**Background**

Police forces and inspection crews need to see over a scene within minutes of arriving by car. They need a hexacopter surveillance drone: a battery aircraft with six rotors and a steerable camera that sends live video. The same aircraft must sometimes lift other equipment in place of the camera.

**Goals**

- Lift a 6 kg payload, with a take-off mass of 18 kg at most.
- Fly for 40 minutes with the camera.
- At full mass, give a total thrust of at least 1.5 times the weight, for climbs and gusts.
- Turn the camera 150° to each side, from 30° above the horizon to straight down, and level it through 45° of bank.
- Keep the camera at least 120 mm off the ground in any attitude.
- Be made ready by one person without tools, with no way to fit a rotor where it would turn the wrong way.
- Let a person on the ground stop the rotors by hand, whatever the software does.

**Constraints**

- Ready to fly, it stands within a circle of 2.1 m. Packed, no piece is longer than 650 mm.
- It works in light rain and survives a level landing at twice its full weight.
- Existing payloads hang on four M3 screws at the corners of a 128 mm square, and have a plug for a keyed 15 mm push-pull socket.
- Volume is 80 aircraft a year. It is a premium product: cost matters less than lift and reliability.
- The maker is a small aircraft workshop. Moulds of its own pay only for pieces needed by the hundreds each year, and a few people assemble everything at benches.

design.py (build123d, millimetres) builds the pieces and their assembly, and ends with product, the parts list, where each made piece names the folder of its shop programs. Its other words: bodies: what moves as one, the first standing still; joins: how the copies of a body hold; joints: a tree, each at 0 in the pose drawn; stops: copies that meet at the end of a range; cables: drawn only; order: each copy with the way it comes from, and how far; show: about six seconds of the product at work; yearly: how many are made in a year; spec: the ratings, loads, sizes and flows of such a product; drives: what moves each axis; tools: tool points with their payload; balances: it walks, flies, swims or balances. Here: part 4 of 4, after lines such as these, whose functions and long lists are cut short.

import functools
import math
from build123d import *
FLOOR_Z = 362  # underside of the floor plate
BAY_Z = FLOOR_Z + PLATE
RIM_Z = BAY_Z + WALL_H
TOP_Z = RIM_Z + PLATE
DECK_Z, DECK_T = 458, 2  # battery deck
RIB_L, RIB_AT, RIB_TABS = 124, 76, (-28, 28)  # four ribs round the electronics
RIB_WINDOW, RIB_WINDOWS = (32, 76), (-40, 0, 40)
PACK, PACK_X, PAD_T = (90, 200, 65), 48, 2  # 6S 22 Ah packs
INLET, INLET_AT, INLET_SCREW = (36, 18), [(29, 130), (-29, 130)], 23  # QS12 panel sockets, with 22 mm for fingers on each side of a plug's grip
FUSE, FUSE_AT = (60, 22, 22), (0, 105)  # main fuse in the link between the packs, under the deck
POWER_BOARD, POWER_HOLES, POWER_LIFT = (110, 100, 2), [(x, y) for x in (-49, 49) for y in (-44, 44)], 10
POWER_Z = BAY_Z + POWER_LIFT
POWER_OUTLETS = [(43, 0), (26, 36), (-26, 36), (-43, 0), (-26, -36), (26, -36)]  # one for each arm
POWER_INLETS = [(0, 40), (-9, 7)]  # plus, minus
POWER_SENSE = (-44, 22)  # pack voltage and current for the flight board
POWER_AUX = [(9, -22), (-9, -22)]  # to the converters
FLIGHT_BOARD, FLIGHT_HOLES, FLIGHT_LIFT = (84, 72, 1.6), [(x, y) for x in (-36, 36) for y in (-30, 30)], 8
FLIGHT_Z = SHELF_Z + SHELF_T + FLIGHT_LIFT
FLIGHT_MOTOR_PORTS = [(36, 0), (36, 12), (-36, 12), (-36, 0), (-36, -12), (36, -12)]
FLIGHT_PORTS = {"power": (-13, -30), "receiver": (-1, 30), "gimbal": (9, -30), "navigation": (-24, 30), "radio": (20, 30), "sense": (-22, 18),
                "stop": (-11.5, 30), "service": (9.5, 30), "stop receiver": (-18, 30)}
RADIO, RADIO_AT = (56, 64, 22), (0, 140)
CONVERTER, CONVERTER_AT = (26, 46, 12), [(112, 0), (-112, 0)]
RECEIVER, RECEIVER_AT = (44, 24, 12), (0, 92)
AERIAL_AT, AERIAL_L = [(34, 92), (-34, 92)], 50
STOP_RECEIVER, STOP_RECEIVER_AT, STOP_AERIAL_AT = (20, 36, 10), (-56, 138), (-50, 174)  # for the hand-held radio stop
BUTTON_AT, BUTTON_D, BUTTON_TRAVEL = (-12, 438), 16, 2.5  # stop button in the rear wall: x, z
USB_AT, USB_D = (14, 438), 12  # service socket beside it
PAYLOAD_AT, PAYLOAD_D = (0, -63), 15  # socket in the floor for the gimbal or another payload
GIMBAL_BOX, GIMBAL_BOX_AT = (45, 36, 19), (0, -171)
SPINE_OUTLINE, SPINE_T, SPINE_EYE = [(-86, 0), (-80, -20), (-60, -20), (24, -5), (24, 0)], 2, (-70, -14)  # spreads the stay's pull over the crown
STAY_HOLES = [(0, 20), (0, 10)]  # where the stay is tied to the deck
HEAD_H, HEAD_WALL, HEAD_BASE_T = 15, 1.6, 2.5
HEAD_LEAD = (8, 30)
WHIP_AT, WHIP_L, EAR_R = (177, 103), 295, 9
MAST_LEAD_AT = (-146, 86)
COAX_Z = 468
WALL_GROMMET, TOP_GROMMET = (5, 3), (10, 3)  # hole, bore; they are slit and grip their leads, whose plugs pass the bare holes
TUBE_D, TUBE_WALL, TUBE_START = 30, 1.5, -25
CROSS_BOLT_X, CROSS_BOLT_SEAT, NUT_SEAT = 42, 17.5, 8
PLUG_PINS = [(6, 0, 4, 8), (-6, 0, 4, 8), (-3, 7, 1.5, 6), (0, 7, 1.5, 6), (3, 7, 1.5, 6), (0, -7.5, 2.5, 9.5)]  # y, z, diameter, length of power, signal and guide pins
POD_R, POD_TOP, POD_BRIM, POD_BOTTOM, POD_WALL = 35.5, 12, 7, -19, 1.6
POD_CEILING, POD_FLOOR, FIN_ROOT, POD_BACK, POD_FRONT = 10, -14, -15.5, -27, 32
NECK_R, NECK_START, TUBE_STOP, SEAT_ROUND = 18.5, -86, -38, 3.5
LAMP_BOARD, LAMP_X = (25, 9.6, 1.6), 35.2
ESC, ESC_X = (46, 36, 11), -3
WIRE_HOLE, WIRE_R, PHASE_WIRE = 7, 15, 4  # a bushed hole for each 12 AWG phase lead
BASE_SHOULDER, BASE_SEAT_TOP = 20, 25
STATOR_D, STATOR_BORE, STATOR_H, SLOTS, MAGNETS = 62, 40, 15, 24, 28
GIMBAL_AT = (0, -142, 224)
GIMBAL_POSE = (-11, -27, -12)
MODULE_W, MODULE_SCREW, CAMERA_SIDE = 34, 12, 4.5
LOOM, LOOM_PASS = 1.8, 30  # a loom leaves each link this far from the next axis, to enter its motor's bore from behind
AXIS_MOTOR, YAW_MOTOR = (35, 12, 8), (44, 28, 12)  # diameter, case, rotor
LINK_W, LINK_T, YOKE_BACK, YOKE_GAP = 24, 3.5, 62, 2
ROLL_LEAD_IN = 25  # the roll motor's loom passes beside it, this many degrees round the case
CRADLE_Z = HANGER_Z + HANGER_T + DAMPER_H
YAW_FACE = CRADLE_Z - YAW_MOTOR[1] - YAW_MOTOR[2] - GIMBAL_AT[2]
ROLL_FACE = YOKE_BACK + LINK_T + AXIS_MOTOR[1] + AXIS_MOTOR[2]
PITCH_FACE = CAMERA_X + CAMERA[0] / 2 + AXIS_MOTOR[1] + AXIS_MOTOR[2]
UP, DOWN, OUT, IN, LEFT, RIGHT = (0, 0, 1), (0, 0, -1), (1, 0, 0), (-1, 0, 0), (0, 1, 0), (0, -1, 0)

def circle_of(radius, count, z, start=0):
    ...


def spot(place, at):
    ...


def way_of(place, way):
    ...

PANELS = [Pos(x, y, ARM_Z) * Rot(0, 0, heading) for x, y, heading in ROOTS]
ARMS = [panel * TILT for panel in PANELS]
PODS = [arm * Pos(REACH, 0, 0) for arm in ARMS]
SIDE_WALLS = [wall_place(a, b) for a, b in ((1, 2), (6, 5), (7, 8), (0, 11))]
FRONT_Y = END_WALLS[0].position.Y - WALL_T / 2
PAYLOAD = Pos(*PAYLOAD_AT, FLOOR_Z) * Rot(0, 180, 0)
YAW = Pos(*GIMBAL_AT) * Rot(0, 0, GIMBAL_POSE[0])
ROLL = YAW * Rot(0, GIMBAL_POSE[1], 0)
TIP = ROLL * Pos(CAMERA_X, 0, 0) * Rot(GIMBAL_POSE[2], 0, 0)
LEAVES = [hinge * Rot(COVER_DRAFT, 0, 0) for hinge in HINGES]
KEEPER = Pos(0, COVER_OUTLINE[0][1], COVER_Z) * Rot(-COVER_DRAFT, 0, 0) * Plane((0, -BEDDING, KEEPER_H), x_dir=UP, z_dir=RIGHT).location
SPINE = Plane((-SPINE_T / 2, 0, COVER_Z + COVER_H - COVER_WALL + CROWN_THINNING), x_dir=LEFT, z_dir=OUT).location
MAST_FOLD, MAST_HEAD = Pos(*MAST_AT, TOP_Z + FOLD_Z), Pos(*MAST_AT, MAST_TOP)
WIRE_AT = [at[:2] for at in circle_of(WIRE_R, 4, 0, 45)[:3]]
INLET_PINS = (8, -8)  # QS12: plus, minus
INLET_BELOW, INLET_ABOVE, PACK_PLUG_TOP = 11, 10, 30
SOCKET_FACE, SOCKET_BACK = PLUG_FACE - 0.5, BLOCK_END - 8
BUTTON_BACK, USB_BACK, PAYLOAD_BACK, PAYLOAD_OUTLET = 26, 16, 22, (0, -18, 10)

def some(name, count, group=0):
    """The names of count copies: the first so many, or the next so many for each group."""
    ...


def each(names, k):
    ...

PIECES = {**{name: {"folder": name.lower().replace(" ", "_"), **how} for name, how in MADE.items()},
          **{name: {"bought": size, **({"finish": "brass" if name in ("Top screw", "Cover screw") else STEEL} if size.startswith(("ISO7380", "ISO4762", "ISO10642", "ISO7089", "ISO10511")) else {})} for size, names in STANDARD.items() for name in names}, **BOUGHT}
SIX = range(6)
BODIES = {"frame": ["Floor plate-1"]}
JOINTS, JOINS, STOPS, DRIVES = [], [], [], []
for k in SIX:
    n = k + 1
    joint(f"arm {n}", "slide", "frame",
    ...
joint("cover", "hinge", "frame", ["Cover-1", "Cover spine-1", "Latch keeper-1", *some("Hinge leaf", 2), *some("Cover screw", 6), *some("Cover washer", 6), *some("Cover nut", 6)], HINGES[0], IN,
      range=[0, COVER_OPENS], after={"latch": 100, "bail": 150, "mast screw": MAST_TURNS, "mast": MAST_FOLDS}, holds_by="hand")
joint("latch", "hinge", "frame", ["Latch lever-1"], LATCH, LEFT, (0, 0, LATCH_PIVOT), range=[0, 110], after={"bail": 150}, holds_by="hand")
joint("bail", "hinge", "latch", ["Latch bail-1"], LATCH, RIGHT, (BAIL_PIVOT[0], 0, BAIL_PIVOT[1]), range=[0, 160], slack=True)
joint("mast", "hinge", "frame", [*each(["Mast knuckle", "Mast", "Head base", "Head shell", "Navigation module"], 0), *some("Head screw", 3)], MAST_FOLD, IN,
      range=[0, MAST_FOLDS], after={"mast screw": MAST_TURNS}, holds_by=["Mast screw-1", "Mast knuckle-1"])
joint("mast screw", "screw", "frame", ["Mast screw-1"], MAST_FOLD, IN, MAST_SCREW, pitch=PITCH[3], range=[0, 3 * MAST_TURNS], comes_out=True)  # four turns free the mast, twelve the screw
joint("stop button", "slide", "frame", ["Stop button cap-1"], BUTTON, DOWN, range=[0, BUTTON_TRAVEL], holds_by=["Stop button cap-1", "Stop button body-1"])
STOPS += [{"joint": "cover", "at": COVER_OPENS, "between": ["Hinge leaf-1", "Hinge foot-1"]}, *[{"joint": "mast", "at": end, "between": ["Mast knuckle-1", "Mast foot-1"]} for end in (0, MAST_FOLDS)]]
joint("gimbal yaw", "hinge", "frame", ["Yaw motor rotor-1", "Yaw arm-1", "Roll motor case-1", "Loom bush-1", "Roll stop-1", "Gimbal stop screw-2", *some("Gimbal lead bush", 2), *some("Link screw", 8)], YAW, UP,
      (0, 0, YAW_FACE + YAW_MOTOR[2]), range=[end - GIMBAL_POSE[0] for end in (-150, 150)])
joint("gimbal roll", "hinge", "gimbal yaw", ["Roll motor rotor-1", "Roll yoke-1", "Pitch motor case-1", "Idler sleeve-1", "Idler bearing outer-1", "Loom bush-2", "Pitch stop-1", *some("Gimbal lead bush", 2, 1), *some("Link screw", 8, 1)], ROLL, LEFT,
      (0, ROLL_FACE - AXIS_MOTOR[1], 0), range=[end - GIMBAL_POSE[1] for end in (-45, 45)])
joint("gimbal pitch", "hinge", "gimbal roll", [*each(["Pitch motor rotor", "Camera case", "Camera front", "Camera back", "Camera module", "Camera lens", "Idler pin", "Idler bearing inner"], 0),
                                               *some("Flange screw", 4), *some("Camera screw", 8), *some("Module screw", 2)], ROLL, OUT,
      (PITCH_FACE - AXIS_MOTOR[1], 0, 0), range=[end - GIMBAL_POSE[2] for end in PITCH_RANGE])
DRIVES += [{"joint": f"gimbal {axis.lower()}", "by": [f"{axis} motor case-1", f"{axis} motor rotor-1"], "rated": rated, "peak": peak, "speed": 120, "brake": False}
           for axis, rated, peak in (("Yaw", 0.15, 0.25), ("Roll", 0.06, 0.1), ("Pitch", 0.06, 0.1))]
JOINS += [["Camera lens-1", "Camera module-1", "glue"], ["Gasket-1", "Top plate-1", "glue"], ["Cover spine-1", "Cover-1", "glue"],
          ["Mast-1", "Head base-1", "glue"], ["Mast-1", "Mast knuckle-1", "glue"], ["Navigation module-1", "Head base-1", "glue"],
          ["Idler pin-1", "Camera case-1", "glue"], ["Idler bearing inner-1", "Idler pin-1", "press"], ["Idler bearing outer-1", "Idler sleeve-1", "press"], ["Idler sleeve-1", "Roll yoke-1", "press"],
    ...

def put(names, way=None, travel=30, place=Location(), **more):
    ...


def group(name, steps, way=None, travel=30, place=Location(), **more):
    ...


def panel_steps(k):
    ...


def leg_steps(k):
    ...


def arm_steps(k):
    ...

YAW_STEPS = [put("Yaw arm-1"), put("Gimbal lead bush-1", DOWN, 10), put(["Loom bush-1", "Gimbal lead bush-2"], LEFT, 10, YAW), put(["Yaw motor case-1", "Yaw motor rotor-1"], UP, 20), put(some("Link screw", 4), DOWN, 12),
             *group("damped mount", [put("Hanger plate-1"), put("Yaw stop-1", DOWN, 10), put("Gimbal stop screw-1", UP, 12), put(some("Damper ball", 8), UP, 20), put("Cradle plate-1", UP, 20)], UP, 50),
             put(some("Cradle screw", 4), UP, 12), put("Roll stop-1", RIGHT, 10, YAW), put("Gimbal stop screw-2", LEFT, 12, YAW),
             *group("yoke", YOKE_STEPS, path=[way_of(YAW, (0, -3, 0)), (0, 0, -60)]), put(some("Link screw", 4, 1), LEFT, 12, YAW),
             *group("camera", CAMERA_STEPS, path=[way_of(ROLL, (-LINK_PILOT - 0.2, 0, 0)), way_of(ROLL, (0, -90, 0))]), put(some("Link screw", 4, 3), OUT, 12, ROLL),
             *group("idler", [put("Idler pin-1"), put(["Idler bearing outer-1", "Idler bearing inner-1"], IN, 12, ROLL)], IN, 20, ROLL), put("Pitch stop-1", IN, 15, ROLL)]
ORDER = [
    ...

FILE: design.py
    put(some("Shelf screw", 4), UP, 12), put([*some("Rim post", 2), *some("Deck post", 4)], UP, 40), put(some("Floor screw", 6, 2), DOWN, 12),
    *[step for k in SIX for step in (*panel_steps(k), put(some("Floor screw", 2, k), DOWN, 12))],
    put(some("Rib", 4), UP, 110), put(some("Side wall", 3), UP, 140),
    *group("rear wall", [put("Rear wall-1"), put(["Stop button body-1", "Stop button cap-1"], LEFT, 40), put("Service socket-1", LEFT), put(["Stop button nut-1", "Service nut-1"], RIGHT)], UP, 140),
    *group("antenna wall", [put("Antenna wall-1"), put("Wall grommet-1", UP, 10, SIDE_WALLS[0])], UP, 140),
    *group("deck", [put("Battery deck-1"), put(some("Pack socket", 2), DOWN), put(some("Inlet screw", 4), UP, 12), put(some("Pack pad", 2), UP),
                    put("Main fuse-1", DOWN), put(some("Fuse screw", 2), UP, 12), put(some("Pack stop", 4), UP), put(some("Stop screw", 8), UP, 25), put(some("Stop nut", 8), DOWN, 10),
                    put(some("Stop pad", 2), RIGHT, 10), put(some("Stop pad", 2, 1), LEFT, 10)], UP, 60), put(some("Deck screw", 4), UP, 12),
    *group("front wall", [put("Front wall-1"), put(["Latch base-1", "Latch lever-1", "Latch bail-1"], path=[(0, 0, 4), (0, -40, 0)]),
                          put(some("Latch nut", 2), DOWN, 40), put(some("Latch screw", 2), LEFT, 12)], UP, 140),
    *group("top plate", [put("Top plate-1"), put(some("Press nut", 4), DOWN, 10), put("Gasket-1", UP), put("Top grommet-1", UP, 10), put("Mast foot-1", UP), put("Ear screw-1", DOWN, 12),
                         put("Antenna socket-1", DOWN, 15), put("Antenna nut-1", UP, 15)], UP, 40, aside={"Latch bail-1": [0, -40, 0]}),
    put([*some("Top screw", 13), "Foot screw-1"], UP, 15),
    *leg_steps(0), *leg_steps(1),
    *group("gimbal", YAW_STEPS, DOWN, 60), put(some("Hanger screw", 4, 1), DOWN, 12), put("Payload plug-1", DOWN, 15), put(some("Receiver aerial", 3), DOWN, 20),
    put(some("Battery pack", 2), UP, 90), put(some("Pack strap", 4), in_place="tied"), put(some("Pack plug", 2), UP, 40),
    *group("cover", [put("Cover-1"), put("Cover spine-1", DOWN, 90), *[put(each(["Hinge foot", "Hinge leaf"], k), LEFT, 15) for k in range(2)], put(some("Cover screw", 4), LEFT, 12, LEAVES[0]),
                     *[put(some(name, 4), RIGHT, 10, LEAVES[0]) for name in ("Cover washer", "Cover nut")], put("Latch keeper-1", UP, 10, KEEPER), put(some("Cover screw", 2, 2), UP, 12, KEEPER),
                     *[put(some(name, 2, 2), DOWN, 10, KEEPER) for name in ("Cover washer", "Cover nut")]], UP, 90, aside={"Latch bail-1": [0, -20, 0]}),
    put(some("Hinge screw", 4), UP, 40),
    *group("mast", [put("Head base-1"), put("Navigation module-1", UP), put("Head shell-1", UP), put(some("Head screw", 3), DOWN, 15), put("Mast-1", DOWN), put("Mast knuckle-1", DOWN)], UP, 30),
    put("Mast pivot-1", IN, 20), put("Mast screw-1", IN, 20), put("Whip antenna-1", UP, 20),
    *[step for k in SIX for step in arm_steps(k)],
]


def lead(d, colour, *points):
    """points: (body, place, spot, direction)."""
    return {"d": d, "finish": f"{colour} rubber", "through": [[body, spot(place, at), way_of(place, Vector(way).normalized())] for body, place, at, way in points]}


def fixed(d, colour, *points):
    return lead(d, colour, *[("frame", Location(), at, way) for at, way in points])


def arm_leads(k):
    arm, pod, body = ARMS[k], PODS[k], f"arm {k + 1}"
    top, esc_top = POWER_Z + POWER_BOARD[2], POD_FLOOR + ESC[2]
    (x, y), (px, py), out = POWER_OUTLETS[k], FLIGHT_MOTOR_PORTS[k], Vector(way_of(PANELS[k], OUT))
    window = Vector(math.copysign(RIB_AT, x), 0) if y == 0 else Vector(math.copysign(RIB_WINDOWS[2] + 3, x), math.copysign(RIB_AT, y))
    across, leads = Vector(UP).cross(out), []
    for side, colour in ((1, "red"), (-1, "black")):
        leads += [lead(4, colour, ("frame", Location(), Vector(x, y, top) + across * side * 3.6, UP), ("frame", Location(), window + across * side * 4.5 + Vector(0, 0, 420), out + Vector(0, 0, 0.55)),
                       ("frame", arm, (SOCKET_BACK, side * PLUG_PINS[0][0], 0), OUT)),
                  lead(4, colour, (body, arm, (TUBE_START, side * PLUG_PINS[0][0], 0), OUT), (body, arm, (CROSS_BOLT_X, side * 4, -6), OUT), (body, pod, (NECK_START, side * 4, -2), OUT),
                       (body, pod, (TUBE_STOP, side * 4, 0), OUT), (body, pod, (-14, side * 5, esc_top), (1, 0, -0.6)))]
    return [*leads,
            lead(2, "white", ("frame", Location(), (px, py, FLIGHT_Z + FLIGHT_BOARD[2]), UP), ("frame", Location(), window + Vector(0, 0, 443), out), ("frame", arm, (SOCKET_BACK, *PLUG_PINS[3][:2]), OUT)),
            lead(2, "white", (body, arm, (TUBE_START, *PLUG_PINS[3][:2]), OUT), (body, arm, (CROSS_BOLT_X, 0, 7), OUT), (body, pod, (TUBE_STOP, 0, 5), OUT), (body, pod, (-18, 0, esc_top), (1, 0, -1))),
            *[lead(PHASE_WIRE, "black", (body, pod, (*at, esc_top), UP), (body, pod, (*at, BASE_SEAT_TOP), UP), (body, pod, end, (end[0], end[1], 1.3 * STATOR_BORE / 2)))
              for at, end in zip(WIRE_AT, circle_of(STATOR_BORE / 2 - 1, 4, BASE_SHOULDER + STATOR_H, 45))],
            lead(1.6, "yellow", (body, pod, (15, 0, esc_top), (1, 0, 0.6)), (body, pod, (LAMP_X, 0, -LAMP_BOARD[1] / 2), OUT))]


def port(name):
    return (*FLIGHT_PORTS[name], FLIGHT_Z + FLIGHT_BOARD[2])


def pack_leads():
    (x, y), low, leads = INLET_AT[0], DECK_Z - INLET_BELOW, []
    outer, inner = (x + pin for pin in INLET_PINS)
    for side, at, colours in zip((1, -1), POWER_INLETS, (("red", "black"), ("black", "red"))):
        leads += [fixed(6, colour, ((side * (pin + 44), PACK[1] / 2, z), LEFT), ((side * (pin + 22), y - 5, z + 3), (-side, 0.25, 0)), ((side * pin, y, DECK_Z + PACK_PLUG_TOP), DOWN))
                  for pin, z, colour in zip((outer, inner), (508, 518), colours)]
        leads += [fixed(6, "yellow", ((side * inner, y, low), DOWN), ((side * inner, y + 9, 417), DOWN), ((side * inner, y - 11, 396), RIGHT), ((side * inner, y - 31, 417), UP),
                        ((side * inner, FUSE_AT[1] - 2, DECK_Z - FUSE[2]), (0, 0.4, 1))),
                  # the loop lets the deck be lifted out of the hatch with its leads on
                  fixed(6, colours[0], ((side * outer, y, low), DOWN), ((side * (outer + 9), y + 25, 421), (0, 1, -0.3)), ((side * 26, y + 47, 411), (-side, 0, -0.2)), ((side * 5, y + 24, 406), RIGHT),
                        ((at[0], RIB_AT, 405), RIGHT), ((at[0], at[1] + 26, 402), RIGHT), ((*at, POWER_Z + POWER_BOARD[2]), DOWN))]
    return leads


def signal_leads():
    top, cx = POWER_Z + POWER_BOARD[2], CONVERTER_AT[0][0]
    converter, radio, receiver, box, stop = (BAY_Z + size[2] for size in (CONVERTER, RADIO, RECEIVER, GIMBAL_BOX, STOP_RECEIVER))
    coax, inward = Vector(spot(SIDE_WALLS[0], (0, COAX_Z - BAY_Z, 0))), Vector(way_of(SIDE_WALLS[0], DOWN))
    inward *= -math.copysign(1, inward.X)
    return [
        *[fixed(3, "red", ((*at, top), UP), ((side * 30, -18, 404), (side, 0.2, 0)), ((side * RIB_AT, -9, 398), (side, 0, -0.2)), ((side * cx, -9, converter), DOWN)) for side, at in zip((1, -1), POWER_AUX)],
        fixed(2.5, "red", ((cx, -19, converter), UP), ((RIB_AT, -40, 436), (-1, 0, 0.6)), ((10, -40, 451), (-1, 0.2, 0)), (port("power"), DOWN)),
        fixed(2.5, "red", ((-cx, 19, converter), UP), ((-RIB_AT, 40, 392), (1, 0.6, 0)), ((-47, RIB_AT, 384), (0.2, 1, -0.2)), ((-44, 108, 378), LEFT), ((-RADIO[0] / 2, RADIO_AT[1] - 16, 376), OUT)),
        fixed(2.5, "red", ((-cx, -19, converter), UP), ((-RIB_AT, -40, 392), (1, -0.6, 0)), ((-40, -RIB_AT, 386), (0.4, -1, 0)), ((-14, GIMBAL_BOX_AT[1] + GIMBAL_BOX[1] / 2, 378), RIGHT)),
        fixed(2, "white", ((9, RECEIVER_AT[1], receiver), UP), ((3, RIB_AT, 426), (-0.1, -1, 1)), ((-1, 42, 445), RIGHT), (port("receiver"), DOWN)),
        *[fixed(1.8, "#c08868", ((x / 2, y, receiver), UP), ((0.75 * x, y, receiver + 8), (x, 0, 0)), ((x, y, BAY_Z + 9), DOWN)) for x, y in AERIAL_AT],
        fixed(1.8, "#c08868", ((-54, 152, stop), UP), ((-52, 163, stop + 9), (1, 5.5, 0)), ((*STOP_AERIAL_AT, BAY_Z + 9), DOWN)),
        fixed(2.5, "grey", ((-56, 126, stop), UP), ((-40, 102, 398), (0.4, -1, 0.8)), ((-28, RIB_AT, 436), (0.3, -1, 0.3)), ((-18, 45, 447), RIGHT), (port("stop receiver"), DOWN)),
        *[fixed(3, "grey", ((at[0], -FRONT_Y - back, at[1]), RIGHT), ((FLIGHT_PORTS[name][0], FUSE_AT[1] + 8, 429), RIGHT), ((FLIGHT_PORTS[name][0], RIB_AT, 437), (0, -1, 0.4)),
                ((FLIGHT_PORTS[name][0], 45, 447), RIGHT), (port(name), DOWN)) for name, at, back in (("stop", BUTTON_AT, BUTTON_BACK), ("service", USB_AT, USB_BACK))],
        fixed(5, "black", ((0, GIMBAL_BOX_AT[1] + GIMBAL_BOX[1] / 2, 376), LEFT), ((0, PAYLOAD_AT[1] - 22, 405), LEFT), ((*PAYLOAD_AT, FLOOR_Z + PAYLOAD_BACK), DOWN)),
        fixed(2, "white", ((8, GIMBAL_BOX_AT[1], box), UP), ((9, -RIB_AT, 438), (0, 1, 0.3)), ((9, -42, 445), LEFT), (port("gimbal"), DOWN)),
        fixed(2, "white", (port("sense"), UP), ((-35, 19, 445), IN), ((POWER_SENSE[0] - 4, 20, 430), DOWN), ((*POWER_SENSE, top), DOWN)),
        fixed(2, "white", (port("radio"), UP), ((19, 42, 444), LEFT), ((13, RIB_AT, 430), (0, 1, -0.7)), ((13, RADIO_AT[1] - 26, radio), DOWN)),
        fixed(3, "blue", ((GIMBAL_BOX[0] / 2, GIMBAL_BOX_AT[1] + 12, 376), (1, 0.5, 0)), ((38, -125, 384), LEFT), ((40, -RIB_AT, 388), LEFT), ((62, -58, 390), (0.5, 1, 0)), ((64, 0, 390), LEFT), ((62, 58, 390), (-0.5, 1, 0)),
              ((50, RIB_AT, 386), (-0.4, 1, -0.2)), ((44, 108, 378), LEFT), ((RADIO[0] / 2, RADIO_AT[1] - 16, 376), IN)),
        fixed(WALL_GROMMET[1], "#c08868", ((RADIO[0] / 2, RADIO_AT[1] - 4, 376), OUT), ((84, 110, 392), (1, -0.6, 0.6)), ((124, 84, 455), (0.6, 0, 1)), (coax + inward * 5, -inward), (coax - inward * 5, -inward), ((*WHIP_AT, RIM_Z - 9), UP)),
        lead(TOP_GROMMET[1], "black", ("mast", MAST_HEAD, (*HEAD_LEAD, HEAD_BASE_T), DOWN), ("mast", MAST_HEAD, (3, 4.5, -73), DOWN), ("mast", MAST_FOLD, (5, -2, 45), (0.2, -0.1, -1)),
             *[("frame", Location(), at, way) for at, way in (((*MAST_LEAD_AT, TOP_Z + 4), DOWN), ((*MAST_LEAD_AT, RIM_Z - 4), DOWN), ((-112, 56, 450), (1, -0.6, -0.3)), ((-RIB_AT, 42, 443), OUT),
                                                              ((-42, 36, 449), (1, -0.3, 0)), (port("navigation"), DOWN))]),
    ]


def gimbal_leads():
    """Four thin looms leave the payload plug: one for each motor, and the camera's. Each runs through the hollow shafts before it, and twists there."""
    (gx, gy, _), (_, plug_y, plug_z) = GIMBAL_AT, spot(PAYLOAD, PAYLOAD_OUTLET)
    under, back, outside = YAW_FACE - LINK_T, ROLL_FACE + LINK_T, PITCH_FACE + LINK_T
    roll_lead = spot(Rot(0, ROLL_LEAD_IN, 0), (0, ROLL_FACE - AXIS_MOTOR[1] + 2, AXIS_MOTOR[0] / 2))

    def to_roll(side):
        return [*[("frame", Location(), (gx + side * LOOM, y, z), way) for y, z, way in ((plug_y, plug_z, RIGHT), (gy + 8, CRADLE_Z + 9, RIGHT), (gy, CRADLE_Z + 1, DOWN))],
                *[("gimbal yaw", YAW, (side * LOOM, y, z), way) for y, z, way in ((0, under, DOWN), (9, under - 8, LEFT), (ROLL_FACE - 38, under - 4, LEFT), (ROLL_FACE - 8, under - 34, DOWN))]]

    def to_pitch(side):
        return [*to_roll(side),
                *[("gimbal yaw", YAW, (side, y, z), way) for y, z, way in ((ROLL_FACE - 8, LOOM_PASS + 8, DOWN), (ROLL_FACE, LOOM_PASS, LEFT), (back, LOOM_PASS, LEFT), (back + 9, LOOM_PASS - 9, DOWN),
                                                                           (back + 9, 9, DOWN), (back, 0, RIGHT))],
                *[("gimbal roll", ROLL, (x, y, side), way) for x, y, way in ((0, YOKE_BACK + 2, RIGHT), (7, YOKE_BACK - 5, OUT), (PITCH_FACE - 22, YOKE_BACK - 4, OUT), (PITCH_FACE - 8, LOOM_PASS + 10, RIGHT))]]

    camera = [("gimbal roll", ROLL, (x, y, 1), way) for x, y, way in ((PITCH_FACE, LOOM_PASS, OUT), (outside, LOOM_PASS, OUT), (outside + 9, LOOM_PASS - 9, RIGHT), (outside + 9, 9, RIGHT), (outside, 0, IN))]
    return [fixed(LOOM, "black", ((gx, plug_y, plug_z - 2), RIGHT), ((gx, gy + YAW_MOTOR[0] / 2 + 18, CRADLE_Z - 4), (0, -1, -0.2)), ((gx, gy + YAW_MOTOR[0] / 2, CRADLE_Z - 5), RIGHT)),
            lead(LOOM, "black", *to_roll(0)[:-1], ("gimbal yaw", YAW, (0, ROLL_FACE - 12, under - 32), DOWN), ("gimbal yaw", YAW, roll_lead, DOWN)),
            lead(LOOM, "black", *to_pitch(-1), ("gimbal roll", ROLL, (PITCH_FACE - 8, AXIS_MOTOR[0] / 2, -1), RIGHT)),
            lead(LOOM, "black", *to_pitch(1), *camera, ("gimbal pitch", TIP, (MODULE_W / 2, 0, 1), IN))]


# The stay is a 370 mm aramid cord from the cover's spine to the deck; it lies slack on the packs while the cover is shut
STAY = lead(1.5, "grey", ("cover", SPINE, (*SPINE_EYE, 0), UP),
            *[("frame", Location(), at, way) for at, way in (((52, -74, 536), (1, 0.2, -0.3)), ((85, -15, 531), LEFT), ((66, 62, 531), (-1, 0.7, 0)), ((14, 58, 532), (-0.8, -1, 0)),
                                                             ((0, 24, 510), (0, -0.3, -1)), ((*STAY_HOLES[0], DECK_Z), DOWN))])

# Supply rails
#   44.4 V (50.4 full): two 6S 22 Ah packs in series, through QS12 plugs (250 A, 400 A for 30 s), the 150 A main fuse and 8 AWG leads, to the power board.
#     Each motor controller hangs on two 12 AWG leads through a 60 A fuse on that board and its arm's 80 A connector, limits its own current to 60 A, and drives its stator by three 12 AWG phase leads.
#     The arm leads run in braided sleeving, which keeps them from chafing at the ribs and the collar bolts.
#   5 V, 5 A: control converter to the flight board, which feeds both receivers, the navigation module and the stop button's lamp. Each lamp board takes 5 V from its motor controller.
#   12 V, 5 A: payload converter to the video radio and, by a filtered output of its own, to the gimbal controller, which passes it on to the payload socket.
# Signals
#   Six pulse outputs of the flight board run through a buffer to the motor controllers, which stop when the pulses stop.
#   The stop button's closed contact enables that buffer: pushed in, or with its lead broken, it cuts the rotors whatever the program does. It is pushed before the packs
#     are plugged in. Its lamp shows that the aircraft is live, and the board's buzzer tells the state; in flight the receiver's switch disarms the rotors.
#   The stop receiver's latching contact lies in series with the button's, so the hand-held radio stop cuts the rotors in flight, whatever the program does.
#   The receiver has two aerials of its own under the floor, and the stop receiver has one. The service socket reaches the flight board's USB port and its log.
#   The gimbal controller drives the three gimbal motors and reads their encoders and the camera through the payload socket, which also carries a serial line for
#     other payloads; video goes on to the radio, and by an MMCX lead to its whip.
#   Pulling either pack plug breaks the series circuit and cuts all drives.
CABLES = [*[cable for k in SIX for cable in arm_leads(k)], *pack_leads(), *signal_leads(), *gimbal_leads(), STAY]

product = {
    "name": "Hexacopter surveillance drone",
    "yearly": 80,
    "pieces": PIECES,
    "bodies": BODIES,
    "joins": JOINS,
    "joints": JOINTS,
    "stops": STOPS,
    "drives": DRIVES,
    "tools": [{"on": "Floor plate-1", "at": [0, 0, FLOOR_Z], "payload_kg": 6}],  # on the four press nuts; the gimbal comes off by four screws and its plug
    "balances": True,
    "cables": CABLES,
    "order": ORDER,
    "show": [{"move": {**{f"rotor {k + 1}": 720 for k in SIX}, "gimbal yaw": -GIMBAL_POSE[0], "gimbal roll": -GIMBAL_POSE[1], "gimbal pitch": -GIMBAL_POSE[2]}, "seconds": 1.5},
             {"move": {**{f"rotor {k + 1}": 2160 for k in SIX}, "gimbal yaw": 110, "gimbal pitch": 50}, "seconds": 1.5, "steady": True},
             {"move": {**{f"rotor {k + 1}": 3960 for k in SIX}, "gimbal yaw": -70, "gimbal roll": 50, "gimbal pitch": 90}, "seconds": 2, "steady": True},
             {"move": {**{f"rotor {k + 1}": 5040 for k in SIX}, "gimbal yaw": -GIMBAL_POSE[0], "gimbal roll": -GIMBAL_POSE[1], "gimbal pitch": 30}, "seconds": 1.2, "steady": True}],
    # 18 kg take-off mass less 6 kg of payload, and 0.55 kg for the gimbal
    "spec": {"grams": 12550, "volts": 44.4, "watts": 1400, "run_hours": 0.67,
             "loads": [{"on": "Pod top-1", "newtons": 80, "way": UP, "at": spot(PODS[0], (0, 0, POD_TOP))},  # a rotor's full thrust
                       *[{"on": "Floor plate-1", "newtons": 59, "way": DOWN, "at": [*at, FLOOR_Z]} for at in ((0, 0), GIMBAL_AT[:2])]]},  # the payload, on either mount
}
